Lunar scientists want to know how dust lifts off the ground and how dense the thin plasma above it is, well away from a lander that disturbs both. They need a small four-wheeled lunar rover carrying a dust analyser and a plasma sounder. An astronaut in thick gloves sets it down, switches it on and leaves. It then drives off and works in turns for up to 14 Earth days. The landing site is not fixed, so the sun may stand anywhere from the horizon to 60° high. Dust must stay out of the running gear.

An existing plate carries the rover at launch and by hand. It has four 12 mm spigots, 4 mm long, with M6 bolts, 178 mm apart across and 150 mm along.

The maker is a small spacecraft firm with its own workshop and outside suppliers for casting, moulding, composites, printing, sheet metal, machining, finishing and electronics.

| Need | Target |
|---|---|
| Volume | 2 a year: flight and qualification |
| Size as set down, probes stowed | 420 wide, 520 long, 430 mm high at most |
| Mass | 27 kg at most, including a 5.5 kg analyser |
| Supply | 28.8 V, 48 W; 10 h at 48 W without sun |
| Work in sunlight | 3 h at 48 W in every 24 |
| Speed, slope | 0.08 m/s, 15° |
| Rocks | 40 mm, between the wheels or under one, all wheels touching |
| Ground tests | drives and turns on firm floor at full Earth weight |
| Dust opening | 50 cm², closable |
| Sounder tips | 4 × 100 mm, 0.85 m from the body, 1.1 m apart |
| Driving temperature | -40 to +80 °C |
| Launch | 20 g steady, on the plate |
| Gloved pull on a handhold | 50 N |
| Cost | $250,000 a rover in parts; $10,000 of special tooling in all |

**Design reasoning**

I budget 24 kg. That weighs 39 N on the Moon and 235 N in the test hall, so the test hall sizes the running gear and the Moon sizes the power supply.

**Four wheels on the ground, inside 420 mm**

Steered wheels go first. A wheel 128 mm in diameter and 56 wide sweeps a circle of about 140 mm when it steers. Two of those leave 140 mm between them at the width limit. Fixed wheels leave 252 mm at only 364 overall, so the rover turns by skidding.

A rigid chassis would lift a wheel on a 40 mm rock. I put each side's two wheels on a rocker and let the body take the mean of the two angles. A 40 mm step over the 250 mm wheelbase tilts one rocker 9.2°, and each then moves 4.6° against the body. The range is ±15°. A geared differential on the pivot axis would run straight through the lower battery. Instead, a lever on each axle pulls a rod to a bar that swings behind the axles. With the whole Earth weight on two wheels, just before tipping, the rods together carry 235 × 125 / 50 = 590 N. Each takes 295 N, on rod ends rated 2.4 kN.

The tray's tub is 232 mm wide and passes between the wheels with 10 mm each side. At the levers' hard stops, 0.6° beyond the working range, the grousers still clear the thinned tray flange by 4.7 mm.

Arms and hubs are titanium grade 2. It welds well and conducts little of the body's heat to the wheels. If one wheel takes half the Earth weight, the 14 × 10 mm tube bends at the end of its flare. With the rocker at the end of its travel, and the wheel 30 mm to the side of that section, this is 118 N × 98 mm / 199 mm³ = 58 MPa, and a sideways skid adds at most 0.7 × 118 N × 144 mm / 199 mm³ = 60, against a yield of 275. Each hub runs in two 6804 bearings with centres 36 mm apart.

The ground cannot ask a wheel for more than friction allows. On Earth, with the weight shared equally, that is 0.7 × 59 N × 0.064 m = 2.6 N·m, and on the Moon 0.44. A bought 22 mm gearmotor gives 1.5 N·m at 15 rpm, which is 0.10 m/s, and 3.8 at its peak. A 15° lunar slope with soft-soil drag of a fifth of the weight needs 0.29 N·m a wheel. The motor turns a hub that rides in its own two 6802 bearings, so the gearhead carries no wheel load. A felt ring and a spring-energised PTFE seal keep dust out.

**Power from a sun at any height**

Cells on the roof would see almost nothing of a polar sun. I stand a panel on each side, with fourteen cells on each face. A lit face gives about 13.7 V × 1 A when hot, or some 11.5 W after the charger. Above about 30° two level panels beat one upright one, so the panels hinge down and their inner faces look up. Four pin pullers release them. Starting a 0.65 kg panel outward on a 15° slope takes about 0.03 N·m; I estimate 0.1 from the hinge springs. The latch eyes are slots 4.2 mm high round 3 mm pins, so 0.6 mm is free each way. A panel 130 K off its wall's temperature grows 0.58.

Carbon sandwich panels would be lighter, but they need lay-up tooling. The aluminium plates weigh about half a kilogram each and the mass limit has room, so cost decides for 3 mm 5052 sheet.

Two batteries of 24 lithium cells hold 2 × 24 × 3.6 × 3.4 = 588 Wh. One lies in the belly, the other on a shelf above the tray. Foil heaters lie on every layer of cells.

**Tips a metre away**

Rigid folding booms of 1 m would need at least one hinge and a latch each to fit a 520 mm envelope. A spring-driven telescopic element goes from 160 to 1,160 mm with one release. I buy it in beryllium copper and hold it in an aluminium canister on laminate rings. The booms point 36° outward and 30° up from the sloped rear cover. A bolt-breaking actuator frees each one.

If the canister's nose ended at its laminate ring, the whole 100 mm of stowed tip would stand bare and could pierce a glove or suit. The nose therefore runs on as a 24 mm tube with a rounded rim, 10 mm past the tip. Its 20.4 mm bore is too narrow for a gloved finger. A 50 N push across the rim bends it with 50 N × 133 mm / 649 mm³ = 10 MPa.

**Letting dust in, and shutting it out**

The analyser's face is tilted 45°, to look up and ahead. Grains pass an 80 × 78 mm tunnel with eight grids, four rows of wires and three deflection plates. Each mesh is 96 % open, so at best 0.96⁸ = 72 % get through before frames and wires take their share.

An outside flap would stand in the way of some grains when open, unless it swung flat over the radiator beside it and covered that. The door therefore slides behind the face, between two sponge wipers. They drag 2 × 980 mm² × 0.035 MPa × 0.15 = 10 N, and I allow 18 N in all, with cocking on the guide rod. The stepper, through 16:1 and a 1 mm lead screw, gives 50 N.

**Making two**

No mould or die pays for itself here. The tray, walls, deck and analyser case are milled from 6061. In the tray and walls most pocket corners have a 6.5 mm radius, so a 12 mm cutter can run round them. The rear cover is 2.5 mm sheet, cut by laser and bent once. Shafts and hubs are turned around catalogue bearings. Small insulators are phenolic laminate, which machines without tooling but must be baked out before flight.

Wheel leads run through the hollow axles and arms, where they flex only with the rocker. Leads to the deck and rear cover have service loops.

Assembly starts with the tray. The rockers bolt under it, then come the differential, lower battery, power board, sounder and upper battery. The closed analyser goes on its sloping floor. The right wall locates that floor on dowels, and the left wall slides on from the side. Rear cover, deck, panels and wheels follow. In service the belly pan drops after four screws and a wheel comes off with six.

**Check against the brief**

- Size: met, 365 × 479 × 403 mm with booms stowed and panels upright.
- Mass: 24 kg by budget, with the 5.5 kg analyser and an allowance for blankets; to be weighed.
- Plate: the four M6 sockets match at 178 × 150, but the belly hangs 44 mm below them. Whether the plate has posts or an opening to pass it is to be asked of the buyer. The pilots, drawn at the spigots' own 12 × 4 mm, need play.
- Supply: 28.8 V met; 588 / 48 = 12 h on nominal capacity, or 588 / (48 + 2.8 × 2) = 11 h with the rests that shed its heat. Cold capacity is to be tested.
- Work in sunlight: missed for now. At the worst height, about 30°, a panel turned to the sun gives 10 W. Parked, the rover takes 2 W, so (10 - 2) / (48 - 2) × 24 h = 4.2 h, but this leaves out heating. Kept at 5 °C, the least for charging, the deck alone loses 0.8 × 339 W/m² × 0.033 m² = 9 W. How much of that the heat left from work covers has to be worked out, and then tested. Once lowered, the panels fall short when the sun sinks below about 20°. Where it will, only one may be lowered: the better panel, turned to the sun, still gives 11.5 × 0.71 = 8.1 W at 45°, then the worst height, or 3.2 h. As 3 h need 2 + 46 × 3 / 24 = 7.8 W, the hot panels' output and the heating when parked must be checked before this rule is relied on.
- Speed: met, 0.10 m/s.
- Slope: torque met. Grip in loose soil is to be tested. There is no brake: shorted windings only slow a roll, and whether gear friction holds it is to be tested. If it doesn't, the motors need power-off brakes, which may lengthen the drives by 20 mm at most before they meet the belly pan.
- Rocks: clearance met on firm ground, 47 mm under the drives' screw heads and 80 under the belly, and the rockers have the travel. In soil that swallows the 10 mm grousers the heads keep only 37 mm, a miss: the rim's radius must grow by over 3 mm inside the same wheel. Climbing is to be tested.
- Ground tests: torque met for short turns only, since 2.6 N·m is above the motor's rating and below its peak, and only while no wheel carries over a third of the weight. Motor heating is to be tested.
- Dust opening: met, 62 cm².
- Tips: met, 4 × 100 mm, 0.89 m from the ends of the canisters' noses, the nearest part of the body, and 1.25 m apart at their roots.
- Temperature, dust seals and 14 days' life: to be tested. The titanium axles grow less than the aluminium spacers round them, which shifts the pivot bearings' preload. At 40 °C the deck radiates about 14 W (0.8 × 544 W/m² × 0.033 m²), so the rover can't run at 48 W for 10 h on end. It works them in turns, if the buyer allows that, with (48 - 14) / (14 - 2) = 2.8 h parked for each hour of work. This leaves out the sun: at 60°, 1,361 W/m² × 0.87 × 0.033 m² = 39 W falls on the deck. Anodised aluminium takes in about a third, 13 W, so almost nothing is left to shed the rover's heat. The deck needs a sun-reflecting finish, which isn't in the model yet. A bare rear cover would shorten these rests, but at 0 °C its 0.07 m² loses 0.8 × 316 W/m² × 0.07 m² = 18 W, more than a lit face gives. The heating that the deck costs when parked comes off the hours of work in sunlight and has to be worked out.
- Launch: to be tested. A straight pull puts 24 × 196 / 4 = 1.2 kN on each socket. A sideways one also tips the rover, which has to be worked out. Wheels and rockers need chocks, which the brief doesn't give the plate: the buyer must be asked for them.
- Gloved pull: met in the grip, with 24 MPa in its outer rail. Panel, latches and hinges are to be tested. The switch has 32 mm between its guard's cheeks, to be tried in the glove.
- Cost: not costed; parts and tooling must be priced before release. Bought motors and boom elements, sheet panels and the absence of moulds serve it.

I accept some weak spots. Once out, a sounder tip is bare and yields at its M4 root under about 8 N at its end, so gloves must keep off it. Booms deploy once, and a lowered panel goes up again only by hand.

The rover's program keeps to the one-panel rule and the rests. Release waits for the changes and answers above, the heat sum and the roll test. The model that follows has no remedy yet for a bad result of either: no brakes, and nothing that cuts the deck's loss when parked.

design.py (build123d, millimetres) builds the pieces and their assembly, and ends with product, the parts list, where each made piece names the folder of its shop programs. Its other words: bodies: what moves as one, the first standing still; joins: how the copies of a body hold; joints: a tree, each at 0 in the pose drawn; stops: copies that meet at the end of a range; loops: pins that close a linkage; couples: gears, screws, belts and cables; rolls: how it runs on the floor; springs: their two ends; cables: drawn only; order: each copy with the way it comes from, and how far; show: about six seconds of the product at work; along: threaded on before the wire is fixed; yearly: how many are made in a year; spec: the ratings, loads, sizes and flows of such a product; drives: what moves each axis; tools: tool points with their payload; unit: two parts of one bought reducer or screw. Part 1 of 4:

FILE: design.py
"""X across, y to the rear, z up."""
import math

from build123d import *


SIDES = (-1, 1)  # right, left
PITCH = {2: 0.4, 2.5: 0.45, 3: 0.5, 4: 0.7, 5: 0.8, 6: 1, 8: 1.25, 12: 1}
CLEAR = {2: 2.4, 2.5: 2.9, 3: 3.4, 4: 4.5, 5: 5.5}
CAP_HEAD = {2: (3.8, 1.5), 2.5: (4.5, 2), 3: (5.5, 2.5), 4: (7, 3), 5: (8.5, 4)}  # ISO 4762: head, key
BUTTON_HEAD = {3: (5.7, 1.65, 2), 4: (7.6, 2.2, 2.5)}  # ISO 7380: head, height, key
SUNK_HEAD = 6.72  # ISO 10642 M3
LEAD = 0.4  # lead-in chamfers
EDGE_BREAK = 0.3  # cut edges that a glove can meet are broken so much
DOWEL_HOLE, HINGE_HOLE = 2.98, 3.98  # press fits on ISO 2338 3 m6 and 4 m6
DOWEL_SLIP, DOWEL_IN = 3.03, 5  # the mating hole, and how deep a dowel 3 x 8 is pressed
GROMMET_HOLE, SLEEVE_HOLE, SLEEVE_L = 10, 3.2, 13
CORNER = 6.5  # inside corners of pockets

# Running gear
HALF_BASE, WHEEL_R, PIVOT_Z, ROCK = 125, 64, 122, 15
DROP = PIVOT_Z - WHEEL_R
ARM_SPAN = math.hypot(HALF_BASE, DROP)
ARM_D, ARM_BORE, ARM_LEAN, ARM_FROM, ARM_L, ARM_SOCKET = 14, 10, 15, 10.5, 115, 14.1
ROOT_D, ROOT_SOCKET, ROOT_L, FLARE_L, ARM_SCREW = 16, 16.1, 14, 20, 8.5  # each arm flares toward the hub

# Wheel drive: z runs outward from the gearhead's face
DRIVE_X = 146
GEAR_D, GEAR_L, MOTOR_D, MOTOR_L, MOTOR_BOSS, MOTOR_PCD = 22, 42, 20, 14, 12, 17
SHAFT_D, SHAFT_FLAT, SHAFT_L = 6, 5.5, 17
ELBOW_FROM, ELBOW_TO, ELBOW_D, ELBOW_NECK, ELBOW_REACH = -59, -35, 30, 19, 30
HOUSING_FROM, HOUSING_D, HOUSING_THREAD, BULKHEAD, HOUSING_SCREW_Z, LEAD_HOLE_Z = -56.5, 26.5, 27, 3, -46, -48.5
WHEEL_BEARING, WHEEL_BEARING_Z = (15, 24, 5), (10, 18)  # 6802
CARRIER_FROM, CARRIER_TO, CARRIER_D, SEAL_SHOULDER, SEAL_D, SEAL_W, SEAL_CASE_T = -4, 26.5, 31, 21, 22, 2.5, 0.3
SEAL_Z, FELT_Z, FELT_BORE, FELT_D = CARRIER_TO - SEAL_W, 24.5, 26, 30
HUB_FROM, HUB_LAND, FLANGE_Z, FLANGE_D, WHEEL_SEAT, WHEEL_PILOT, WHEEL_PCD, PLUG_Z = 6.4, 17, 27, 42, 31, 25, 35, 29
WHEEL_FROM, WHEEL_TO, WEB_Z, RIM_R, RIM_BORE, LIP_R, RING_R = -20, 36, 28, 54, 51, 50, 22
SPOKES, SPOKE_W, GROUSERS, GROUSER_T, GROUSER_FROM, GROUSER_TO, GROUSER_PHASE, GROUSER_ROOT = 8, 2.5, 14, 2, -16, 24, 5, 4.2
VENT_FROM, VENT_W, VENT_D, VENT_AT = -14, 12, 18, 58  # windows that shed soil between the grousers

# Rocker pivot: z runs outward from the tray's side
HUB_D, HUB_BACK, HUB_FACE, HUB_CROSS, AXLE_BORE, AXLE_LAND, AXLE_END, HUB_CAP_D, HUB_CAP_T = 38, 0.5, 22, 15, 12, 23.5, 18, 16, 1.5
PIVOT_BEARING, PIVOT_BEARING_Z = (20, 32, 7), (-46, -10)  # 6804
AXLE_NECK, AXLE_NECK_L, SEAL_COLLAR = GROMMET_HOLE, 8, 26.4  # a narrower bore where the lever is screwed on
BLOCK_L, BLOCK_W, BLOCK_R, BLOCK_SCREW_Z, BLOCK_DOWEL_Z, BLOCK_SCREW_Y = 50, 46, 19, (-43, -10), -26.5, 17.5
RING_BORE, RING_LEAD, RING_LEAD_ANGLE = 27, 0.8, 20  # the O-ring's bore, and its lead-in by ISO 3601-2
NUT_L, NUT_D, NOTCH_D, AXLE_GASKET_T = 8, 25, 27, 1.5  # the gasket is squeezed to 1 between block and belly pan
LEVER_FROM, LEVER_T, LEVER_R, LEVER_W, LEVER_HUB, LEVER_BOSS = -64, 9, 50, 10, 30, 1.5

# Chassis
TRAY_X, TRAY_FRONT, TRAY_REAR, TRAY_BOTTOM, TRAY_TOP, FLOOR_Z, SKIN = 116, -125, 146, 124, 170, 146, 3  # the tub passes between the wheels
UNDER_Z = FLOOR_Z - SKIN
BELLY_X, BELLY_Z, BELLY_FRONT, BELLY_REAR = 65, 80, -121.5, 142.5
EAR_W, EAR_T, EARS_Y = 12, 5, (-104, 124)  # the pan comes off from below
BELLY_SCREWS = [(s * (BELLY_X + EAR_W / 2), y) for s in SIDES for y in EARS_Y]
WALL_IN, WALL_OUT, WALL_SKIN, WALL_RIB, WALL_FOOT, WALL_RAKE, TOP_Z = 143, 159, 6, 12, -153, 11, 360
WALL_MID, WALL_T = (WALL_IN + WALL_OUT) / 2, WALL_OUT - WALL_IN
WALL_FOOT_SCREWS, WALL_DOWELS = (-92, -20, 60, 175), (-55, 90)  # no head hangs over the top of a wheel
RELIEF_X, RELIEF_T, RELIEFS_Y = 127, 1.5, ((WALL_FOOT - 20, -106), (106, 168))  # the flange is thinned over the wheels
RECESS_Y, RECESS_TOP, RECESS_T = (30, 75), 133, 1.5  # in the skirt, behind each hub
# Four sockets take the handling plate's posts and M6 bolts; the plate's chocks hold wheels and rockers for launch
HOLD_X, HOLD_Y, HOLD_PAD, HOLD_PILOT, HOLD_THREAD = 89, 75, 22, (12, 4), 10
BULKHEAD_Y, GASKET_W, GASKET_T, GASKET_SQUEEZE = (-63, -53), 6, 2, 0.5  # felt closes both ends of the bay floor
REAR_Y, SLOPE_Y, SLOPE, COVER_T, COVER_R = 196, 138, 50, 2.5, 3
KNEE_Z = TOP_Z - (REAR_Y - SLOPE_Y) * math.tan(math.radians(SLOPE))
COVER_SCREWS_Z, COVER_SCREWS_DOWN = (190, 235, 275), (20, 72)
DECK_FRONT, DECK_REAR, DECK_T, DECK_RIM, DECK_SCREWS_Y, PAD_H = 22, 136, 4, 10, (52, 128), 0.6
BAY_Y, BAY_T, BAY_SKIN, BAY_BOTTOM, BAY_SCREWS_Z, BAY_TOP_SCREWS = 32, 8, 5, 254, (285, 341), (-95, 0, 95)
BAY_DOWELS_Z, BAY_TOP_DOWELS, DECK_X = (265, 313), (-47, 47), WALL_IN - 0.1
BOSS_D, BOSS_H = 8, 6
LATCH_LEAD_HOLE, SOLAR_LEAD_HOLE, PACK_LEAD_HOLE = (60, 322), (45, 215), (46, 52)
PATCH_AT, PATCH_D, CHIP_AT, CHIP, CHIP_STUD = (78, 90), 36, (0, 130), (24, 6, 6), 8
FRONT_CAMERA_Z, FRONT_CAMERA = 289, (14, 26, 8)

# Differential
BAR_Y, BAR_Z, BAR_T, BAR_W, BAR_BEARING = 90, 162, 6, 12, (15, 28, 7)  # 6902
BAR_HUB, BAR_SEAT, BAR_PCD, POST_D, POST_PCD, POST_ANGLES = 33, 18, 25, 34, 41, 45
BALL_W, BALL_D, ROD_END_L = 6, 7.94, 21  # M3 rod ends
LINK_ROD, LINK_BODY, LINK_D = 64, 39, 6
BAR_HALF, BALL_Z = TRAY_X + LEVER_FROM + LEVER_T + LEVER_BOSS + BALL_W / 2, PIVOT_Z + LEVER_R
BAR_SWING = math.asin(LEVER_R * math.sin(math.radians(ROCK)) / BAR_HALF)
STOP_X, STOP_PAD_D, STOP_H, HARD_STOP = 30, 10, 25, math.radians(ROCK + 0.6)  # just after the pads, each lever meets its window in the floor
WINDOW_HALF = round((FLOOR_Z - PIVOT_Z) * math.tan(HARD_STOP) + LEVER_W / 2 / math.cos(HARD_STOP), 1)
STOP_Y = BAR_Y + (BAR_W / 2 + STOP_PAD_D / 2 + STOP_X * math.sin(BAR_SWING)) / math.cos(BAR_SWING)

# Solar panels
PANEL_IN, PANEL_T, PANEL_BOTTOM, PANEL_TOP, PANEL_FRONT, PANEL_REAR, PANEL_SLOPE_Y = 164, 3, 171, 358, -165, 197, 132
PANEL_OUT, PANEL_OPEN = PANEL_IN + PANEL_T, 90
PANEL_ARC = ((PANEL_FRONT, 275), (-143, 232), (-134, 185))
CELL_W, CELL_H, CELL_GAP, CELL_CROP, CELLS, CELL_T = 40, 80, 0.4, 8, 7, 0.5
CELL_ROWS = ((27, 230.8, 1), (27 - CELL_W - CELL_GAP, 230.8 + CELL_H + CELL_GAP, -1))  # y, z, the way its cropped corners point
HINGE_X, HINGE_Z, HINGES_Y, KNUCKLE, CLEVIS_W, CLEVIS_SCREWS, NOTCH_H = 171, 178, (-83, 104), 4, 36, ((-9, 13), (9, 13)), 8
PIN_D, PIN_L, LEDGE_T, LEDGE_TO = 4, 50, 4, 9
LEAF_FROM, LEAF_L, LEAF_H, LEAF_SCREWS = 13, 35, 12, ((-8, 7.5), (8, 7.5))
SPRING_WIRE, SPRING_R, SPRING_TURNS, SPRING_PITCH, SPRING_LEGS, SPRING_FREE = 1, 3.5, 8, 1.1, (7.5, 11), -130
SPRING_OPEN = math.degrees(math.atan2(NOTCH_H, PANEL_IN - HINGE_X) + math.asin(KNUCKLE / math.hypot(NOTCH_H, PANEL_IN - HINGE_X)))
LATCHES_Y, LATCH_Z, LATCH_STROKE, LUG_SCREWS = (-128, 120), 365.5, 8, ((-12, -3.3), (12, -3.3))
PULLER_NOSE, PULLER_L, PULLER_SCREWS, PULLER_LEAD = 4, 40, (22, 35), 28.5
GRIP_DOWN, GRIP_L, GRIP_W, GRIP_SCREWS = 51, 84, 14, ((-18, -4.5), (18, -4.5))
TERMINAL_AT, TERMINAL_HOLE = (49, 186.5), 6.5
EYE_D, EYE_SINK, EYE_SLOT = 3.2, 1, 1  # the eye is slotted up the panel, so that a hot or cold panel puts no load on the pin

# Booms: z runs out along the boom from the rear cover's outer face
BOOM_X, BOOM_DOWN, BOOM_OUT, BOOM_UP = 105, 44, 36, 30
SEAT_Z, SEAT_D, SEAT_PCD, SEAT_ANGLES, SEAT_SCREWS = -26, 50, 40, (0, 135, 225), ((2, 18.5), (2, -18.5), (-18, 0))
CAN_FROM, CAN_TO, CAN_D, NOSE_D, CAN_FLANGE, CAN_THREAD, BUSH_D, BUSH_L, BUSH_REAR = -163, 15, 26, 24, 5, 22, 20, 12, -150
BOOM_D, BOOM_STEP, BOOM_WALL, SECTIONS, SECTION_L, STROKE = 14, 0.5, 0.2, 7, 160, 143
BOOM_END, COLLAR_H, TIP_D, TIP_L, TIP_THREAD, CAN_LEAD_R = CAN_TO + SECTIONS * STROKE, 8, 4, 100, 8, 7.5
COLLAR_L, ACTUATOR_Z, ACTUATOR_NOSE = 14, CAN_FROM - 4, 8
NOSE_TO, NOSE_BORE, NOSE_RIM = CAN_TO + COLLAR_H + TIP_L + 10, 20.4, 0.8  # the canister's nose guards the stowed tip
TIE_D, TIE_BORE, TIE_TOP, TIE_FOOT, TIE_HOLE_Z, STUD_L = 5, 2.5, -5, ACTUATOR_Z + ACTUATOR_NOSE - CAN_TO, -148, 8  # from the boom's end
CONTACT_FLANGE, CONTACT_BORE, CONTACT_TAIL, CONTACT_PIN_D, CONTACT_PIN_FROM = (4, 3 * PITCH[TIE_D]), 1.8, 8, 0.9, -2  # from the tie rod's top

# Analyzer: x across, y up its face from the top edge, z out of its face
EDA_AT, EDA_TILT, EDA_W, EDA_H, EDA_D, CASE_T, END_T, HOOD_H, LAP, CASE_CORNER = (0, -83, 389), 45, 216, 179, 158, 6, 12, 80, 10, 9.5
LAP_SCREWS_Z = (-35, -123)
MOUTH_X, MOUTH_Y, MOUTH_W, MOUTH_H, FRAME_W, FRAME_H = -52, -62, 80, 78, 11, 10
THROAT_T, THROAT_L, WIPER_T, WIPER_SQUEEZE = 3, 8, 3, 0.75  # the frame lines the mouth down to the door, which slides between two sponge wipers
CUTOUT_W, CUTOUT_H = (size + 2 * THROAT_T + 0.4 for size in (MOUTH_W, MOUTH_H))
FRAME_SCREWS = [(MOUTH_X + dx, MOUTH_Y + s * (MOUTH_H / 2 + 6.5)) for dx in (-30, 30) for s in SIDES]
RADIATOR_X, RADIATOR_W, RADIATOR_TOP, RADIATOR_H = 55.5, 83, -13, 9
FOOT_H, FEET = 8, [(s * 70, y) for s in SIDES for y in (-35, -122)]
BAY_FLOOR_Z, BAY_FLOOR_EDGE, BAY_FLOOR_SCREWS, BAY_FLOOR_DOWELS, BAY_LEAD_HOLE, BAY_LEAD_D = -EDA_D - FOOT_H, 1.5, (-20, -65, -108), (-42, -96), (-127, -88), 16
BAY_FLOOR_ENDS = ((TRAY_TOP + GASKET_T - GASKET_SQUEEZE - EDA_AT[2]) / math.sin(math.radians(EDA_TILT)) - BAY_FLOOR_Z + BAY_T - BAY_FLOOR_EDGE,
                  (BAY_Y - GASKET_T + GASKET_SQUEEZE - EDA_AT[1]) / math.cos(math.radians(EDA_TILT)) + BAY_FLOOR_Z - BAY_T + BAY_FLOOR_EDGE)
SENSOR_Z, SENSOR_L, SENSOR_T, LINER_T, SHELF_T, LID_T = -80, 132, 9, 3, 8, 5
SHELF_Y, SHELF_SCREWS_Z, SHELF_X, SHELF_LEAD_IN = MOUTH_Y - MOUTH_H / 2, (-50, -110), EDA_W / 2 - CASE_T - 0.1, 0.8
LEDGES_Z, LEDGE_X = (-57, -115), 96  # the shelf lands on them
SENSOR_SCREWS = [(MOUTH_X + s * (MOUTH_W / 2 + 6), SENSOR_Z + dz) for s in SIDES for dz in (-58, 58)]
GRIDS = [s * at for s in SIDES for at in (20, 53, 58, 63)]  # each way a shield grid, and a grid that repels electrons between two earthed ones
WIRES = [(s * at, 10 * k) for s in SIDES for at in (31, 43) for k in range(-3, 4)]
PLATES, PLATE_L, FOIL_T, GRID_H, GRID_TAB, PLATE_TAB, WIRE_D, WIRE_L = (-30, 0, 30), 32, 0.8, MOUTH_H - 4, 40, 22, 1, 92
GRID_W, GRID_BORDER, TAB_X, TAB_HOLE_X, GRID_HOLE_AT, WIRE_BUSH_HOLE = MOUTH_W - 0.2, 1.2, 46, 44.5, 14, 3.2
MESH, MESH_BAR, MESH_T = (15, 14), 0.1, 0.05
SCREW_AT, ROD_AT, ROD_D, DOOR_TRAVEL, DOOR_W, DOOR_T = (-157, -27), (-135, -22), 6, 88, 92, 1.5
DOOR_Z, DOOR_LAND, DOOR_BEVEL = WIPER_SQUEEZE - THROAT_L - WIPER_T - DOOR_T, 0.3, 12
CARRIAGE_X, CARRIAGE_W, DOOR_SCREWS, DOOR_MOTOR_SEAT, DOOR_CAP_D, DOOR_NUT_D, DOOR_NUT_L = 7, 20, ((-5, -146), (5, -146)), 3, 30, 8, 14
CARRIAGE_L, CARRIAGE_END, MAGNET_Z, HALL, DOOR_MOTOR_L, DOOR_MOTOR_SCREWS = 44, SCREW_AT[0] - 8, -17, (8, 6, 1.4), 9, ((-8, 0), (8, 0))
DOOR_EDGE, DOOR_GEAR_D, DOOR_GEAR_L = MOUTH_X + MOUTH_W / 2 + 1 - CARRIAGE_X, 12, 13  # the gearhead reaches in through the wall
EDA_SOCKET_AT, BONDING_AT, DOOR_LEAD_R = (-155, -85), (-172, -64), 8.6
SOCKET_TAIL, SOCKET_NOSE, PLUG_FROM, PLUG_L, ANGLE_PLUG = 6, 8, 2.5, 32, (20, 15, 22)  # M8 x 1; the angled plug's height, and its arm's height and reach

# Rear face, as seen from behind
PLATE_AT, PLATE_SIZE, SWITCH_AT, SWITCH_TAGS, SWITCH_TAG_Z = (0, 240), (150, 86, 4), (104, 245), (0, -9.5), -30.5
GUARD_L, GUARD_GAP, GUARD_CHEEK, GUARD_H, GUARD_SCREWS = 48, 32, 4, 24, ((0, -19), (0, 19))  # a gloved finger fits between the cheeks
WINDOWS = ((-28, 14, 50, 44), (36, 20, 32, 32), (-8, -26, 30, 20))  # x, y, width, height
CAMERA_SCREWS, REAR_SOCKETS = (-9.5, 9.5), ((-52, -26), (42, -22))
PLATE_SCREWS = [(s * 69, t * 37) for s in SIDES for t in SIDES]

# Two batteries, each 8 in series by 3 in parallel
PACK_Y, COLUMNS, LAYERS, PACK_PITCH, CELL_D, CELL_L, HOLDER_T, HOLDER_FEET, BUS_T = 50, 8, 3, 19.3, 18.4, 65, 8, (-82, 82), 0.3
PACK_H = LAYERS * PACK_PITCH + 1
PACK_SHELF_Y, PACK_POST, PACK_POSTS = 114, 13, [(s * 122, t * 24) for s in SIDES for t in SIDES]
HEATER_W, HEATER_T, HEATER_WRAP, THERMOSTAT_D, HOLDER_END, STRIP_H = 48, 0.25, 30, 3.2, 88, 47
HEATER_END, HEATER_DIP = COLUMNS * PACK_PITCH / 2, CELL_D / 2 - PACK_PITCH / 2 * math.tan(math.radians(HEATER_WRAP / 2))  # a foil's ends lie so far from the middle of its layer
PACK_COVER_T, PACK_COVER_ROOM, PACK_COVER_RIM, PACK_COVER_LAND, PACK_COVER_FEET, LEAD_LANE = 4, 2.6, 1.5, 11, (-82.5, 82.5), 20.5  # the covers over the strips; the leads run in them above and below the strips
PACK_SCREWS = [(s * (CELL_L - HOLDER_T) / 2, y) for s in SIDES for y in HOLDER_FEET]

# Boards: width, depth and where their sockets stand
BOARD_T, BOARD_EDGE = 1.6, 5
BOARDS = {
    "Power board": (68, 110, {"battery 1": (13, 46), "battery 2": (-13, 46), "switch": (-24, 34), "solar 1": (-24, -16), "solar 2": (24, -16), "drive 1": (-24, 22), "drive 2": (24, 22),
                              "sounder": (24, 9), "analyzer": (-24, -29), "controller": (-24, 9), "charge": (24, 34), "heater 1": (24, -29), "heater 2": (24, -3)}),
    "Battery board": (67, 42, {"cells": (19, 2), "output": (12, -12), "taps 1": (-15, 14), "taps 2": (15, 14), "sense": (-16, -15)}),
    "Drive board": (100, 60, {"bus": (0, 22), "motor 1": (-26, -22), "motor 2": (26, -22)}),
    "Controller board": (100, 70, {"bus": (0, 27), "computer": (-30, 27), "angle": (30, 27), "latch 1": (-42, 12), "latch 2": (-42, 0), "latch 3": (42, 12),
                                   "latch 4": (42, 0), "boom 1": (-30, -27), "boom 2": (30, -27)}),
    "Sounder board": (140, 32, {"bus": (25, 5), "tone": (-27, 5), "probe 1": (-52, 5), "probe 2": (52, 5)}),
    "Analyzer board": (110, 70, {"bus": (-35, -26), "door": (-35, 26), "ends": (-19, 28), "amplifier 1": (32, 26), "amplifier 2": (32, -26), "bias": (0, -26)}),
    "Amplifier board": (76, 100, {"bus": (30, 0)}),
}
EYELET_X, EYELETS_Y = -31.5, [11.5 * k + s * 2.54 for k in range(-3, 4) for s in SIDES]  # where the wires' leads are soldered into an amplifier board
MODULE, MODULE_H, MODULE_X, MODULE_Y = (72, 56), 14, 89, 82  # bought computer and radio
BOX_Y, BOX_W, BOX_D, BOX_H, BOX_SCREWS, LID_SCREWS = 172, 166, 38, 30, (-78, 78), [(s * 78, t * 15) for s in SIDES for t in SIDES]
LID_SOCKETS = {"bus": (64, -9), "tone": (-64, -9), "probe 1": (-16, -9), "probe 2": (22, -9)}
PIGTAIL_FOLDS = {"bus": -4, "tone": 0, "probe 1": 12, "probe 2": -10}
ANALYZER_POST, AMPLIFIER_POST, DRIVE_POST = 8, 20, 6


# Frames
def frame(origin, z, x=None):
    return Location(Plane(origin=origin, x_dir=x, z_dir=z) if x else Plane(origin=origin, z_dir=z))


def polar(r, degrees):
    return r * math.cos(math.radians(degrees)), r * math.sin(math.radians(degrees))


def side(s, y=0, z=0, x=0):
    """On one side of the rover: X along it, Y up, Z outward."""
    return frame((s * x, y, z), (s, 0, 0), (0, s, 0))


def on(place, points):
    return [place * Pos(*p) for p in points]


def front_edge(z):
    return WALL_FOOT - (z - TRAY_TOP) * math.tan(math.radians(WALL_RAKE))


def slope_edge(inset, y=None, z=None):
    """A point of the line that runs so far inside the rear cover's slope."""
    down, out = polar(1, SLOPE)
    return (y, TOP_Z - (inset + (y - SLOPE_Y) * out) / down) if z is None else (SLOPE_Y - (inset + (z - TOP_Z) * down) / out, z)


def board_holes(name):
    w, d = BOARDS[name][:2] if name in BOARDS else MODULE
    return [(s * (w / 2 - BOARD_EDGE), t * (d / 2 - BOARD_EDGE)) for s in SIDES for t in SIDES]


FLIP = Rot(180, 0, 0)
EDA = Location(EDA_AT, (EDA_TILT, 0, 0))
REAR = frame((0, REAR_Y, 0), (0, 1, 0), (-1, 0, 0))
SLOPE_NORMAL = Vector(0, *polar(1, 90 - SLOPE))
SLOPED = frame((0, SLOPE_Y, TOP_Z), SLOPE_NORMAL, (1, 0, 0))
BOOM_WAY = {s: Vector(s * math.sin(math.radians(BOOM_OUT)), math.cos(math.radians(BOOM_OUT)), math.tan(math.radians(BOOM_UP))).normalized() for s in SIDES}
BOOM = {s: frame((SLOPED * Pos(s * BOOM_X, BOOM_DOWN)).position, way, SLOPE_NORMAL - way * SLOPE_NORMAL.dot(way)) for s, way in BOOM_WAY.items()}
MITRE = SLOPE_NORMAL.get_angle(BOOM_WAY[1])
SEAT_FACE = Rot(0, MITRE, 0) * Pos(0, 0, -COVER_T)
SEAT_HOLES = [SEAT_FACE * Pos((x + COVER_T * math.sin(math.radians(MITRE))) / math.cos(math.radians(MITRE)), y) for x, y in SEAT_SCREWS]
PIVOT = {s: side(s, 0, PIVOT_Z, TRAY_X) for s in SIDES}
CORNERS = [(s, e) for s in SIDES for e in (-1, 1)]  # right front, right rear, left front, left rear
AXLE = {(s, e): side(s, e * HALF_BASE, WHEEL_R, DRIVE_X) for s, e in CORNERS}
DRIVE = {(s, e): AXLE[s, e] * Rot(0, 0, math.degrees(math.atan2(DROP, -s * e * HALF_BASE))) for s, e in CORNERS}
ARM = {e: frame((0, 0, HUB_CROSS), (e * HALF_BASE, -DROP, -ARM_SPAN * math.tan(math.radians(ARM_LEAN))), (DROP, e * HALF_BASE, 0)) for e in SIDES}  # in the hub
HINGES = [side(s, y, HINGE_Z, HINGE_X) for s in SIDES for y in HINGES_Y]
LATCHES = [frame((s * WALL_MID, y - PULLER_NOSE, TOP_Z), (0, 0, 1), (0, -1, 0)) for s in SIDES for y in LATCHES_Y]
GRIP = Pos(PANEL_SLOPE_Y, PANEL_TOP) * Rot(0, 0, -SLOPE) * Pos(GRIP_DOWN, 0)  # on the panel
FRONT_EYE = frame((-WALL_MID, front_edge(FRONT_CAMERA_Z), FRONT_CAMERA_Z), (0, *polar(1, 180 + WALL_RAKE)), (1, 0, 0))
CAMERA_PLATE = REAR * Pos(*PLATE_AT)
SHELF = frame((0, SHELF_Y, 0), (0, 1, 0), (1, 0, 0))  # in the analyzer: Y runs from the face inward
SENSOR = Pos(MOUTH_X, MOUTH_Y, SENSOR_Z) * frame((0, 0, 0), (0, 1, 0), (1, 0, 0))  # X across, Y along the tunnel, Z up
POWER = Pos(0, 10, FLOOR_Z + BOSS_H)
PACK_SHELF = Pos(0, PACK_SHELF_Y, TRAY_TOP + PACK_POST)
PACK_FLOORS = (Pos(0, PACK_Y, BELLY_Z), PACK_SHELF * Rot(0, 0, -90))
PACKS = [floor * Pos(0, 0, SKIN + PACK_H / 2) for floor in PACK_FLOORS]
PACK_END = frame((0, -HOLDER_END, 0), (0, -1, 0), (1, 0, 0))
UNDER_DECK = {name: Pos(x, MODULE_Y, TOP_Z - DECK_RIM) * FLIP for name, x in (("Computer", -MODULE_X), ("Controller board", 0), ("Radio", MODULE_X))}
DRIVERS = {s: frame((s * (WALL_IN - DRIVE_POST), 115, 235), (-s, 0, 0), (0, -s, 0)) for s in SIDES}
SOUNDER = Pos(0, BOX_Y, TRAY_TOP + SKIN + BOSS_H)
LID = {name: Pos(x, BOX_Y + y, TRAY_TOP + BOX_H + SKIN) for name, (x, y) in LID_SOCKETS.items()}
AMPLIFIERS = [SHELF * Pos(44, -SENSOR_Z, AMPLIFIER_POST + k * (AMPLIFIER_POST + BOARD_T)) for k in range(2)]
ANALYZER = SHELF * Pos(20, 95, -SHELF_T - ANALYZER_POST) * FLIP
SHELF_LEAD_HOLES = ((90, 80), (4, 134.5))
on_bay_floor = lambda ys, depth=BAY_T / 2: [tuple((EDA * Pos(0, y, BAY_FLOOR_Z - depth)).position)[1:] for y in ys]  # as y and z of the rover
BAY_SCREWS = [(BAY_Y + BAY_T / 2, z) for z in BAY_SCREWS_Z] + on_bay_floor(BAY_FLOOR_SCREWS)
BAY_DOWELS = [(BAY_Y + BAY_T / 2, z) for z in BAY_DOWELS_Z] + on_bay_floor(BAY_FLOOR_DOWELS)


# Features
UP, DOWN = (Align.CENTER, Align.CENTER, Align.MIN), (Align.CENTER, Align.CENTER, Align.MAX)
HERE = Location()


def outline(corners):
    """A polygon of (x, y) or (x, y, radius) corners."""
    with BuildSketch() as sketch:
        with BuildLine():
            Polyline(*[c[:2] for c in corners], close=True)
        make_face()
        for x, y, r in (c for c in corners if len(c) == 3 and c[2]):
            fillet(sketch.vertices().sort_by_distance((x, y, 0))[0], r)
    return sketch.sketch


def oblong(x0, y0, x1, y1, r=0):
    return outline([(x0, y0, r), (x1, y0, r), (x1, y1, r), (x0, y1, r)])


def centred(w, h, r=0, at=(0, 0)):
    return oblong(at[0] - w / 2, at[1] - h / 2, at[0] + w / 2, at[1] + h / 2, r)


def prism(sketch, z0, z1, place=HERE, mode=Mode.ADD):
    extrude(place * Pos(0, 0, z0) * sketch, amount=z1 - z0, dir=Plane(place).z_dir, mode=mode)


def pocket(sketch, z0, z1, place=HERE):
    prism(sketch, z0, z1, place, Mode.SUBTRACT)


def turned(corners):
    """A body of revolution about z through (diameter, z) corners, each with its chamfer if it has one."""
    with BuildSketch(Plane.XZ) as section:
        with BuildLine():
            Polyline(*[(c[0] / 2, c[1]) for c in corners], close=True)
        make_face()
        for d, z, size in (c for c in corners if len(c) == 3):
            chamfer(section.vertices().sort_by_distance((d / 2, z, 0))[0], size)
    revolve(section.sketch, Axis.Z)


def bosses(places, d, height):
    with Locations(*places):
        Cylinder(d / 2, height, align=UP)


def drilled(places, d, depth):
    with Locations(*places):
        Cylinder(d / 2, depth, align=DOWN, mode=Mode.SUBTRACT)


def tapped(places, d, depth):
    """A blind thread, drilled three pitches deeper."""
    drilled(places, d, depth)
    drilled(places, d - PITCH[d], depth + 3 * PITCH[d])


def socketed(places, d, depth):
    """A reamed socket; the tube stops on the drill's cone."""
    drilled(places, d, depth)
    with Locations(*[p * Pos(0, 0, -depth) for p in places]):
        Cone(0, d / 2, 0.3 * d, align=DOWN, mode=Mode.SUBTRACT)


def counterbored(places, d, depth, head, sunk):
    drilled(places, CLEAR[d], depth)
    drilled(places, head, sunk)


def countersunk(places, depth):
    with Locations(*places):
        CounterSinkHole(CLEAR[3] / 2, SUNK_HEAD / 2, depth, 90)


def lead_in(places, d, size=LEAD):
    with Locations(*places):
        Cone(d / 2, d / 2 + size, size, align=DOWN, mode=Mode.SUBTRACT)


def lowest_edges(part):
    return [edge for face in part.faces().group_by(Axis.Z)[0] for edge in face.outer_wire().edges()]


def bolt_circle(d, count, z, start=0):
    return [Pos(*polar(d / 2, start + 360 * k / count), z) for k in range(count)]


def radial(r, z, angles):
    return [frame((*polar(r, a), z), (*polar(1, a), 0)) for a in angles]


def ring(outer, inner, length, edge=0):
    with BuildPart() as part:
        turned([c + (edge,) * bool(edge) for c in ((inner, 0), (outer, 0), (outer, length), (inner, length))])
    return part.part


# Chassis
def make_tray():
    """Its origin lies on the flange that carries the side walls."""
    z = Pos(0, 0, -TRAY_TOP)
    floor, inner, pad = z * Pos(0, 0, FLOOR_Z), TRAY_X - SKIN, HOLD_PAD / 2
    pads = [c for y in (-HOLD_Y, HOLD_Y) for c in ((inner, y - pad, CORNER), (HOLD_X - pad, y - pad, 3), (HOLD_X - pad, y + pad, 3), (inner, y + pad, CORNER))]
    skirt = [(inner, TRAY_FRONT + SKIN, CORNER), *pads, (inner, TRAY_REAR - SKIN, CORNER)]
    holds = [z * Pos(s * HOLD_X, t * HOLD_Y, TRAY_BOTTOM) * FLIP for s in SIDES for t in SIDES]
    with BuildPart() as tray:
        prism(oblong(-TRAY_X, TRAY_FRONT, TRAY_X, TRAY_REAR, 3), TRAY_BOTTOM, TRAY_TOP, z)
        prism(oblong(-WALL_OUT, WALL_FOOT, WALL_OUT, REAR_Y - COVER_T), -SKIN, 0)
        pocket(oblong(-inner, WALL_FOOT - 20, inner, BULKHEAD_Y[0], CORNER), FLOOR_Z, TRAY_TOP, z)
        pocket(oblong(-inner, BULKHEAD_Y[1], inner, TRAY_REAR - SKIN, CORNER), FLOOR_Z, TRAY_TOP, z)
        pocket(oblong(-inner, WALL_FOOT - 20, inner, TRAY_FRONT), TRAY_BOTTOM, TRAY_TOP, z)
        pocket(outline(skirt + [(-x, y, r) for x, y, r in skirt[::-1]]), TRAY_BOTTOM, UNDER_Z, z)
        pocket(centred(2 * WALL_OUT, BLOCK_W + 0.4), TRAY_BOTTOM, UNDER_Z, z)
        for s in SIDES:
            pocket(centred(32, 2 * WINDOW_HALF, CORNER, (s * 52, 0)), UNDER_Z, FLOOR_Z, z)  # motor leads, and the lever's hard stops
            pocket(oblong(s * (TRAY_X - RECESS_T), RECESS_Y[0], s * WALL_OUT, RECESS_Y[1], CORNER), TRAY_BOTTOM, RECESS_TOP, z)
            for y0, y1 in RELIEFS_Y:
                pocket(oblong(s * RELIEF_X, y0, s * (WALL_OUT + 20), y1, CORNER), -SKIN, RELIEF_T - SKIN)
        drilled(holds, *HOLD_PILOT)
        lead_in(holds, HOLD_PILOT[0])
        tapped([p * Pos(0, 0, -HOLD_PILOT[1]) for p in holds], 6, HOLD_THREAD)
        posts = on(z * POWER * Pos(0, 0, -BOSS_H), board_holes("Power board")) + on(floor, [(s * STOP_X, STOP_Y) for s in SIDES])
        bosses(posts, BOSS_D, BOSS_H)  # those under the power board are left bare of anodising on top: they earth it
        drilled([p * Pos(0, 0, BOSS_H) for p in posts], 3, BOSS_H + SKIN)
        drilled(on(floor, [(s * (TRAY_X + at), t * BLOCK_SCREW_Y) for s in SIDES for t in SIDES for at in BLOCK_SCREW_Z]), CLEAR[4], SKIN)
        drilled(on(floor, BELLY_SCREWS), 3, SKIN)
        drilled(on(floor, [(s * (TRAY_X + BLOCK_DOWEL_Z), t * BLOCK_SCREW_Y) for s in SIDES for t in SIDES]) + on(HERE, [(-WALL_MID, y) for y in WALL_DOWELS]), DOWEL_SLIP, SKIN)
        drilled([floor * Pos(*PACK_LEAD_HOLE)], GROMMET_HOLE, SKIN)
        drilled([floor * Pos(0, BAR_Y)], BAR_BEARING[1] - 3, SKIN)  # its rim carries the bearings' outer rings
        drilled([floor * Pos(0, BAR_Y) * p for p in bolt_circle(POST_PCD, 4, 0, POST_ANGLES)], 3, SKIN)
        countersunk([p * FLIP for p in on(Pos(0, PACK_SHELF_Y, -SKIN), PACK_POSTS)], SKIN)
        drilled(on(HERE, [(s * WALL_MID, y) for s in SIDES for y in WALL_FOOT_SCREWS]), CLEAR[4], SKIN)
        drilled(on(HERE, [(x, BOX_Y) for x in BOX_SCREWS]), CLEAR[3], SKIN)
    return tray.part


def make_belly_pan():
    height = UNDER_Z - BELLY_Z
    with BuildPart() as pan:
        prism(oblong(-BELLY_X, BELLY_FRONT, BELLY_X, BELLY_REAR, 2), 0, height)
        for s in SIDES:
            for y in EARS_Y:
                wall, tip = s * BELLY_X, s * (BELLY_X + EAR_W)
                prism(outline([(wall - s, y - 15.3), (wall, y - 15.3), (wall, y - 7, 9.5), (tip, y - 5, 3), (tip, y + 5, 3), (wall, y + 7, 9.5), (wall, y + 15.3), (wall - s, y + 15.3)]), height - EAR_T, height)
        pocket(oblong(SKIN - BELLY_X, BELLY_FRONT + SKIN, BELLY_X - SKIN, BELLY_REAR - SKIN, 14), SKIN, height)
        with BuildSketch(Plane.YZ):  # the axles' notches
            with Locations((0, height)):
                SlotCenterToCenter(2 * (UNDER_Z - PIVOT_Z), NOTCH_D, rotation=90)
        extrude(amount=BELLY_X, both=True, mode=Mode.SUBTRACT)
        drilled(on(Pos(0, 0, height), BELLY_SCREWS), CLEAR[3], EAR_T)
        countersunk([p * FLIP for p in on(Pos(0, PACK_Y), PACK_SCREWS)], SKIN)
    return pan.part


def side_wall():
    """The left wall: X to the rear, Y up, Z outward from its smooth inner face."""
    z, back, top = Pos(0, -TRAY_TOP), REAR_Y - COVER_T, TOP_Z - WALL_RIB
    inner, low, pad = back - WALL_RIB, TRAY_TOP + WALL_RIB, HINGE_Z + 21
    ahead = lambda at: (front_edge(at) + WALL_RIB, at, CORNER)
    rear = [(inner, low, CORNER), (*slope_edge(COVER_T + WALL_RIB, y=inner), CORNER), (*slope_edge(COVER_T + WALL_RIB, z=top), CORNER)]
    step = lambda y, way: [(y + way * 20, low, CORNER), (y + way * 20, pad, 3)][::way]  # the pads behind the hinges
    rib = lambda y, way: [(y + way * 2.5, pad, CORNER), (y + way * 2.5, top, CORNER)][::way]
    a, b = HINGES_Y
    outer, skin = z * Pos(0, 0, WALL_T), z * Pos(0, 0, WALL_SKIN)
    wall_of = lambda places: [z * side(1, 0, 0, WALL_IN).inverse() * p for p in places]
    with BuildPart() as wall:
        prism(outline([(WALL_FOOT, TRAY_TOP), (back, TRAY_TOP), (*slope_edge(COVER_T, y=back), 4), slope_edge(COVER_T, z=TOP_Z), (front_edge(TOP_Z), TOP_Z, 8)]), 0, WALL_T, z)
        pocket(outline([ahead(low), *step(a, -1)[::-1], *step(a, 1)[::-1], *step(b, -1)[::-1], *step(b, 1)[::-1], *rear, ahead(top)]), WALL_T - 7, WALL_T, z)
        pocket(outline([ahead(low), *step(a, -1)[::-1], *rib(a, -1)[::-1], ahead(top)]), WALL_SKIN, WALL_T, z)
        pocket(outline([*rib(a, 1)[::-1], *step(a, 1)[::-1], *step(b, -1)[::-1], *rib(b, -1)[::-1]]), WALL_SKIN, WALL_T, z)
        pocket(outline([*rib(b, 1)[::-1], *step(b, 1)[::-1], *rear]), WALL_SKIN, WALL_T, z)
        drilled(on(skin, BAY_SCREWS), CLEAR[4], WALL_SKIN)
        drilled(on(skin, BAY_DOWELS), DOWEL_SLIP, WALL_SKIN)
        drilled(on(skin, [LATCH_LEAD_HOLE, SOLAR_LEAD_HOLE]), GROMMET_HOLE, WALL_SKIN)
        drilled(on(skin, [tuple(p.position)[1:] for p in on(DRIVERS[1], board_holes("Drive board"))]), 3, WALL_SKIN)
        counterbored(on(outer, [(y, TOP_Z - DECK_RIM / 2) for y in DECK_SCREWS_Y]), 3, WALL_T, 6, 3.5)
        tapped(on(outer, [(y + dx, HINGE_Z + dy) for y in HINGES_Y for dx, dy in CLEVIS_SCREWS]), 3, 8.5)
        tapped(wall_of([Pos(WALL_MID, y, TRAY_TOP) * FLIP for y in WALL_FOOT_SCREWS]), 4, 6.5)
        tapped(wall_of(on(REAR, [(-WALL_MID, at, -COVER_T) for at in COVER_SCREWS_Z]) + on(SLOPED, [(WALL_MID, at, -COVER_T) for at in COVER_SCREWS_DOWN])), 3, 7)
        tapped(wall_of([p * Pos(at, 0) for p in LATCHES[2:] for at in PULLER_SCREWS]), 3, 7)
        drilled(wall_of([p * Pos(PULLER_LEAD, 0) for p in LATCHES[2:]]), SLEEVE_HOLE, SLEEVE_L)
    return wall.part


def make_left_wall():
    return side_wall()


def make_right_wall():
    """It is dowelled to the tray, and the bay to it."""
    own = Pos(0, -TRAY_TOP) * side(-1, 0, 0, WALL_IN).inverse()
    eye = own * FRONT_EYE
    with BuildPart() as wall:
        add(mirror(side_wall(), Plane.YZ, mode=Mode.PRIVATE))
        tapped(on(eye, [(0, at) for at in CAMERA_SCREWS]), 2, 5.5)
        drilled([eye], SLEEVE_HOLE, SLEEVE_L)
        drilled([own * Pos(-WALL_MID, y, TRAY_TOP) * FLIP for y in WALL_DOWELS], DOWEL_HOLE, DOWEL_IN + 2)
    return wall.part


def make_deck():
    """The radiator; the boards hang on its bosses."""
    with BuildPart() as deck:
        prism(oblong(-DECK_X, DECK_FRONT, DECK_X, DECK_REAR), -DECK_T, 0)
        prism(oblong(-78, 56, 56, 123, 3), 0, PAD_H)
        for x in (-64, -35, 0, 35):
            prism(centred(16 if x < -50 else 28, 32, 2, (x, 77)), PAD_H, 2 * PAD_H)
        prism(oblong(-49, 100, 49, 118, 2), PAD_H, 2 * PAD_H)
        for s in SIDES:
            prism(oblong(s * DECK_X, BAY_Y + BAY_T + 2, s * (WALL_IN - 12), DECK_SCREWS_Y[0] + 6), -DECK_RIM, -DECK_T)
            prism(oblong(s * DECK_X, DECK_SCREWS_Y[1] - 6, s * (WALL_IN - 12), DECK_REAR - 2), -DECK_RIM, -DECK_T)
            tapped([side(s, y, -DECK_RIM / 2, DECK_X) for y in DECK_SCREWS_Y], 3, 8.5)
        posts = [Pos(0, 0, -TOP_Z) * p for name, place in UNDER_DECK.items() for p in on(place, board_holes(name))]
        bosses([p * FLIP for p in posts], BOSS_D, BOSS_H)  # the controller's are left bare of anodising on their ends: they earth it and take its heat
        chamfer(lowest_edges(deck), LEAD)
        tapped(posts, 3, 5.5)
        drilled([Pos(x, BAY_Y + BAY_T / 2, -DECK_T) * FLIP for x in BAY_TOP_DOWELS], 3.1, 3)
        countersunk(on(HERE, [(x, BAY_Y + BAY_T / 2) for x in BAY_TOP_SCREWS]), DECK_T)
        drilled([Pos(*PATCH_AT)], PATCH_D + 0.4, 1)
        drilled([Pos(*PATCH_AT)], 3.2, DECK_T)
        drilled([Pos(*CHIP_AT)], 5.2, DECK_T)  # left bare of anodising round this hole: the deck is the antenna's ground
    return deck.part


def make_bay_wall():
    """Y up from its lower edge, Z forward."""
    height = TOP_Z - DECK_T - BAY_BOTTOM
    with BuildPart() as wall:
        prism(oblong(-WALL_IN, 0, WALL_IN, height), -BAY_T, 0)
        for s in SIDES:
            pocket(oblong(s * 3, 6, s * (WALL_IN - 14), height - 12, CORNER), -BAY_T, -BAY_SKIN)
            tapped([frame((s * WALL_IN, z - BAY_BOTTOM, -BAY_T / 2), (s, 0, 0)) for z in BAY_SCREWS_Z], 4, 9.5)
            drilled([frame((s * WALL_IN, z - BAY_BOTTOM, -BAY_T / 2), (s, 0, 0)) for z in BAY_DOWELS_Z], DOWEL_HOLE, DOWEL_IN + 2)
        tapped([frame((x, height, -BAY_T / 2), (0, 1, 0)) for x in BAY_TOP_SCREWS], 3, 7.5)
        drilled([frame((x, height, -BAY_T / 2), (0, 1, 0)) for x in BAY_TOP_DOWELS], DOWEL_HOLE, DOWEL_IN + 2.5)
    return wall.part


def make_bay_floor():
    """The slope that carries the analyzer; its chamfered ends press on the gaskets"""
    low, high = BAY_FLOOR_ENDS
    with BuildPart() as floor:
        prism(oblong(-WALL_IN, low, WALL_IN, high), -BAY_T, 0)
        chamfer(lowest_edges(floor), BAY_FLOOR_EDGE)
        pocket(oblong(-58, low + 8, 58, high - 8, CORNER), -BAY_T, -BAY_SKIN)
        for s in SIDES:
            pocket(oblong(s * 82, low + 8, s * 115, high - 8, CORNER), -BAY_T, -BAY_SKIN)
            tapped([frame((s * WALL_IN, y, -BAY_T / 2), (s, 0, 0)) for y in BAY_FLOOR_SCREWS], 4, 9.5)
            drilled([frame((s * WALL_IN, y, -BAY_T / 2), (s, 0, 0)) for y in BAY_FLOOR_DOWELS], DOWEL_HOLE, DOWEL_IN + 2)
        counterbored(on(HERE, FEET), 5, BAY_T, 9, 2)
        drilled([Pos(*BAY_LEAD_HOLE)], BAY_LEAD_D, BAY_T)  # its lead's plug passes
    return floor.part


def make_bay_gasket():
    with BuildPart() as gasket:
        prism(centred(2 * WALL_IN, GASKET_W), 0, GASKET_T)
    return gasket.part


COVER = Pos(0, REAR_Y, KNEE_Z)


def make_rear_cover():
    """Its origin is the middle of the knee."""
    own, bottom = COVER.inverse(), TRAY_TOP - SKIN
    rear, sloped = own * REAR, own * SLOPED
    inside = [tuple((SLOPED * Pos(0, 0, -COVER_T)).position)[1:], (*slope_edge(COVER_T, y=REAR_Y - COVER_T), COVER_R), (REAR_Y - COVER_T, bottom)]
    with BuildPart() as cover:
        prism(outline([(REAR_Y, bottom), (REAR_Y, KNEE_Z, COVER_R + COVER_T), (SLOPE_Y, TOP_Z), *inside]), -WALL_OUT, WALL_OUT, own * side(1))
        screws = on(rear, [(s * WALL_MID, z) for s in SIDES for z in COVER_SCREWS_Z]) + on(sloped, [(s * WALL_MID, at) for s in SIDES for at in COVER_SCREWS_DOWN])
        drilled(screws + [own * BOOM[s] * p * Pos(0, 0, COVER_T) for s in SIDES for p in SEAT_HOLES] + on(own * CAMERA_PLATE, PLATE_SCREWS), CLEAR[3], COVER_T)
        for s in SIDES:
            pocket(centred(31, NOSE_D + 1, NOSE_D / 2, (0.75, 0)), 0, COVER_T, own * BOOM[s] * SEAT_FACE)
        pocket(centred(PLATE_SIZE[0] - 24, PLATE_SIZE[1] - 12, 3), -COVER_T, 0, own * CAMERA_PLATE)
        drilled([rear * Pos(*SWITCH_AT)], 12.2, COVER_T)
        drilled(on(rear * Pos(*SWITCH_AT), GUARD_SCREWS), CLEAR[3], COVER_T)
    return cover.part


def make_switch_guard():
    """Its cheeks stand higher than the lever"""
    with BuildPart() as guard:
        prism(centred(GUARD_GAP + 2 * GUARD_CHEEK, GUARD_L, 3), 0, GUARD_H)
        pocket(centred(GUARD_GAP, 2 * GUARD_L), SKIN, GUARD_H)
        drilled([Pos(0, 0, SKIN)], 12.2, SKIN)
        drilled(on(Pos(0, 0, SKIN), GUARD_SCREWS), 3, SKIN)
    return guard.part

def make_camera_plate():
    w, h, t = PLATE_SIZE
    with BuildPart() as plate:
        prism(centred(w, h, 5), 0, t)
        for x, y, wide, high in WINDOWS:
            pocket(centred(wide + 0.4, high + 0.4, 3.2, (x, y)), t - 1.5, t)
            drilled([Pos(x, y, t)], 12.1, t)
            drilled(on(Pos(x, y, t), [(at, 0) for at in CAMERA_SCREWS]), 2, t)
        drilled(on(Pos(0, 0, t), PLATE_SCREWS), 3, t)
        drilled(on(Pos(0, 0, t), REAR_SOCKETS), 12, t)
    return plate.part


# Rockers and differential
def make_rocker_hub():
    seat, nut = PIVOT_BEARING[0], PIVOT_BEARING_Z[0] - NUT_L - 1
    with BuildPart() as hub:
        turned([(AXLE_BORE, LEVER_FROM + AXLE_NECK_L), (AXLE_NECK, LEVER_FROM + AXLE_NECK_L), (AXLE_NECK, LEVER_FROM, LEAD), (AXLE_END - 0.03, LEVER_FROM, LEAD), (AXLE_END - 0.03, nut), (seat, nut, 0.8), (seat, -3), (AXLE_LAND, -3, LEAD),
                (AXLE_LAND, -0.3), (SEAL_COLLAR, -0.3), (SEAL_COLLAR, HUB_BACK), (HUB_D, HUB_BACK, LEAD), (HUB_D, HUB_FACE, 1), (HUB_CAP_D, HUB_FACE, 0.3), (HUB_CAP_D, HUB_FACE - HUB_CAP_T), (AXLE_BORE, HUB_FACE - HUB_CAP_T)])  # M20 x 1 at the seat's end
        socketed([p * Pos(0, 0, ARM_FROM + 20) for p in ARM.values()], ROOT_SOCKET, 20)
        drilled([p * Pos(0, 0, ARM_FROM) for p in ARM.values()], 9, ARM_FROM - 2)
        drilled(radial(AXLE_END / 2, LEVER_FROM + LEVER_T / 2, (0, 180)), 4, 5)
    return hub.part


def make_hub_cap():
    with BuildPart() as cap:
        turned([(0, 0), (HUB_CAP_D - 0.06, 0, 0.3), (HUB_CAP_D - 0.06, HUB_CAP_T), (0, HUB_CAP_T)])
    return cap.part


def make_rocker_arm():
    """Its root is welded into the hub; two screws clock and hold the bonded elbow."""
    with BuildPart() as arm:
        turned([(ARM_BORE, 0), (ROOT_D, 0), (ROOT_D, ROOT_L), (ARM_D, ROOT_L + FLARE_L), (ARM_D, ARM_L, LEAD), (ARM_BORE, ARM_L)])
        drilled(radial(ARM_D / 2, ARM_L - ARM_SCREW, (0, 180)), 3, 3)
    return arm.part


def block_section():
    top, half = UNDER_Z - PIVOT_Z, BLOCK_W / 2
    tangent = math.degrees(math.atan2(9, half) - math.acos(BLOCK_R / math.hypot(half, 9)))
    with BuildSketch() as section:
        with BuildLine():
            Polyline(polar(BLOCK_R, tangent), (half, 9), (half, top), (-half, top), (-half, 9), polar(BLOCK_R, 180 - tangent))
            ThreePointArc(polar(BLOCK_R, 180 - tangent), (0, -BLOCK_R), polar(BLOCK_R, tangent))
        make_face()
    return section.sketch


def make_pivot_block():
    top, bore, seat = UNDER_Z - PIVOT_Z, PIVOT_BEARING[1], PIVOT_BEARING_Z[0]
    with BuildPart() as block:
        prism(block_section(), -BLOCK_L, 0)
        mouth = Pos(0, 0, -BLOCK_L) * FLIP
        drilled([mouth], bore, BLOCK_L - 3)
        drilled([mouth], RING_BORE, BLOCK_L)  # O-ring 23 x 2, fitted with PFPE grease
        Cone(RING_BORE / 2, RING_BORE / 2 + RING_LEAD * math.tan(math.radians(RING_LEAD_ANGLE)), RING_LEAD, align=DOWN, mode=Mode.SUBTRACT)
        drilled([Pos(0, 0, seat)], 33.7, 1.3)  # DIN 472 circlip
        lead_in([mouth], bore)
        tapped([frame((s * BLOCK_SCREW_Y, top, z), (0, 1, 0)) for s in SIDES for z in BLOCK_SCREW_Z], 4, 8.5)
        drilled([frame((s * BLOCK_SCREW_Y, top, BLOCK_DOWEL_Z), (0, 1, 0)) for s in SIDES], DOWEL_HOLE, 7)
    return block.part


def make_axle_gasket():
    """Bonded to the block's inner end, it shuts the belly pan's notch against dust"""
    with BuildPart() as gasket:
        prism(block_section(), -AXLE_GASKET_T, 0)
        drilled([HERE], NUT_D + 1, AXLE_GASKET_T)
    return gasket.part


def make_pivot_spacer():
    return ring(PIVOT_BEARING[1] - 0.1, 28.5, PIVOT_BEARING_Z[1] - PIVOT_BEARING_Z[0] - PIVOT_BEARING[2], 0.3)


def make_preload_nut():  # M20 x 1, set and then staked with epoxy
    with BuildPart() as nut:
        turned([(PIVOT_BEARING[0], 0), (NUT_D, 0, LEAD), (NUT_D, 5.5), (22.4, 5.5), (22.4, NUT_L), (PIVOT_BEARING[0], NUT_L)])
        drilled(radial(NUT_D / 2, 2.5, (0, 90, 180, 270)), 2.6, 4)  # for a pin spanner
    return nut.part


def make_rocker_lever():
    hub, arm = LEVER_HUB / 2, LEVER_W / 2
    half = [(hub, -hub, 9), (hub, hub, 4), (arm, hub, 4.2), (arm, LEVER_R + arm, 4.9)]
    with BuildPart() as lever:
        prism(outline(half + [(-x, y, r) for x, y, r in half[::-1]]), 0, LEVER_T)
        bosses([Pos(0, LEVER_R, LEVER_T)], 5, LEVER_BOSS)
        drilled([Pos(0, LEVER_R, LEVER_T + LEVER_BOSS)], 3, LEVER_T + LEVER_BOSS)
        drilled([Pos(0, 0, LEVER_T)], AXLE_END, LEVER_T)
        lead_in([Pos(0, 0, LEVER_T)], AXLE_END)
        drilled(radial(hub, LEVER_T / 2, (0, 180)), 4.1, 7)
    return lever.part


def make_link_rod():  # M3 at both ends
    with BuildPart() as rod:
        turned([(0, -LINK_ROD / 2), (3, -LINK_ROD / 2, 0.3), (3, -LINK_BODY / 2), (LINK_D, -LINK_BODY / 2, LEAD), (LINK_D, LINK_BODY / 2, LEAD), (3, LINK_BODY / 2), (3, LINK_ROD / 2, 0.3), (0, LINK_ROD / 2)])
    return rod.part


def make_differential_bar():
    ends = on(Pos(0, 0, BAR_T), [(s * BAR_HALF, 0) for s in SIDES])
    with BuildPart() as bar:
        with BuildSketch() as shape:
            SlotCenterToCenter(2 * BAR_HALF, BAR_W)
            Circle(BAR_HUB / 2)
            fillet([v for v in shape.vertices() if abs(Vector(v).length - BAR_HUB / 2) < 0.01], CORNER)
        extrude(amount=BAR_T)
        bosses(ends, 5, 1)
        drilled([p * Pos(0, 0, 1) for p in ends], 3, BAR_T + 1)
        drilled([Pos(0, 0, BAR_T)], BAR_SEAT, BAR_T)
        lead_in([Pos(0, 0, BAR_T)], BAR_SEAT)
        drilled(bolt_circle(BAR_PCD, 4, BAR_T, POST_ANGLES), 3, BAR_T)
    return bar.part


def make_bar_post():
    bore, high = BAR_BEARING[1], 2 * BAR_BEARING[2]
    with BuildPart() as post:
        turned([(bore, 0, LEAD), (POST_PCD + 7, 0, LEAD), (POST_PCD + 7, SKIN, LEAD), (POST_D, SKIN), (POST_D, high + 1.5, LEAD), (bore - 3, high + 1.5), (bore - 3, high), (bore, high)])
        drilled(bolt_circle(POST_PCD, 4, SKIN, POST_ANGLES), CLEAR[3], SKIN)
    return post.part


def make_bar_shaft():
    journal, neck, head = BAR_BEARING[0], 2 * BAR_BEARING[2], BAR_Z + BAR_T - FLOOR_Z
    with BuildPart() as shaft:
        turned([(0, -2.6), (journal, -2.6, LEAD), (journal, -1.1), (14.3, -1.1), (14.3, 0), (journal, 0), (journal, neck), (BAR_SEAT - 0.04, neck, 0.3), (BAR_SEAT - 0.04, head),
                (BAR_HUB, head, 0.3), (BAR_HUB, head + SKIN, 0.3), (10, head + SKIN), (10, head + 4, 0.3), (6.1, head + 4), (6.1, head + 2), (0, head + 2)])  # DIN 471 groove
        countersunk(bolt_circle(BAR_PCD, 4, head + SKIN, POST_ANGLES), SKIN)
    return shaft.part


def make_sensor_bridge():
    back = STOP_Y - BAR_Y
    with BuildPart() as bridge:
        prism(outline([(-14, -10, 4), (14, -10, 4), (STOP_X + 6, back - 4, 4), (STOP_X + 6, back + 6, 4), (-STOP_X - 6, back + 6, 4), (-STOP_X - 6, back - 4, 4)]), 0, 2)
        drilled(on(Pos(0, 0, 2), [(s * STOP_X, back) for s in SIDES]), CLEAR[3], 2)
        drilled(on(Pos(0, 0, 2), [(at, 0) for at in CAMERA_SCREWS]), CLEAR[2], 2)
    return bridge.part


# Wheel drives
def make_drive_elbow():
    """X points to the rocker's pivot."""
    cross = TRAY_X + HUB_CROSS - DRIVE_X
    socket = frame((ARM_SPAN, 0, cross), (1, 0, math.tan(math.radians(ARM_LEAN)))) * Pos(0, 0, -ARM_FROM - ARM_L)
    with BuildPart() as elbow:
        with BuildSketch(Plane.XY.offset(ELBOW_FROM)) as shape:
            Circle(ELBOW_D / 2)
            Rectangle(ELBOW_REACH, ELBOW_NECK, align=(Align.MIN, Align.CENTER))
            fillet(shape.vertices().filter_by_position(Axis.X, 5, 15), 10)
        extrude(amount=ELBOW_TO - ELBOW_FROM)
        drilled([Pos(0, 0, ELBOW_TO)], HOUSING_D, ELBOW_TO - HOUSING_FROM)
        lead_in([Pos(0, 0, ELBOW_TO)], HOUSING_D)
        socketed([socket * Pos(0, 0, 20)], ARM_SOCKET, 20)
        drilled([socket], 8, 7)
        drilled([frame((socket * Pos(0, 0, ARM_SCREW)).position + Vector(0, s * ELBOW_NECK / 2), (0, s, 0)) for s in SIDES], 3.1, 4)
        drilled(radial(ELBOW_D / 2, HOUSING_SCREW_Z, (90, 180, 270)), 2.1, 3)
    return elbow.part


def make_drive_housing():
    tube, pilot, nose = HOUSING_D - 0.04, WHEEL_BEARING[1] - 0.04, WHEEL_BEARING_Z[0]
    with BuildPart() as housing:
        turned([(GEAR_D + 0.2, HOUSING_FROM, 0.3), (tube, HOUSING_FROM, LEAD), (tube, CARRIER_FROM - 0.5), (HOUSING_THREAD, CARRIER_FROM), (HOUSING_THREAD, BULKHEAD, 0.6), (pilot, BULKHEAD),
                (pilot, nose, 0.3), (GEAR_D, nose), (GEAR_D, BULKHEAD), (MOTOR_BOSS + 0.04, BULKHEAD), (MOTOR_BOSS + 0.04, 0), (GEAR_D + 0.2, 0)])  # M27 x 1
        drilled(bolt_circle(MOTOR_PCD, 3, BULKHEAD), 2.7, BULKHEAD)
        drilled(radial(HOUSING_D / 2, HOUSING_SCREW_Z, (90, 180, 270)), 2, 3)
        drilled(radial(HOUSING_D / 2, LEAD_HOLE_Z, (0,)), 8, 4)
        pocket(oblong(HOUSING_FROM, -4, LEAD_HOLE_Z, 4), 8, HOUSING_D / 2, frame((0, 0, 0), (1, 0, 0), (0, 0, 1)))  # the lead lies in this slot while motor and housing slide home
    return housing.part
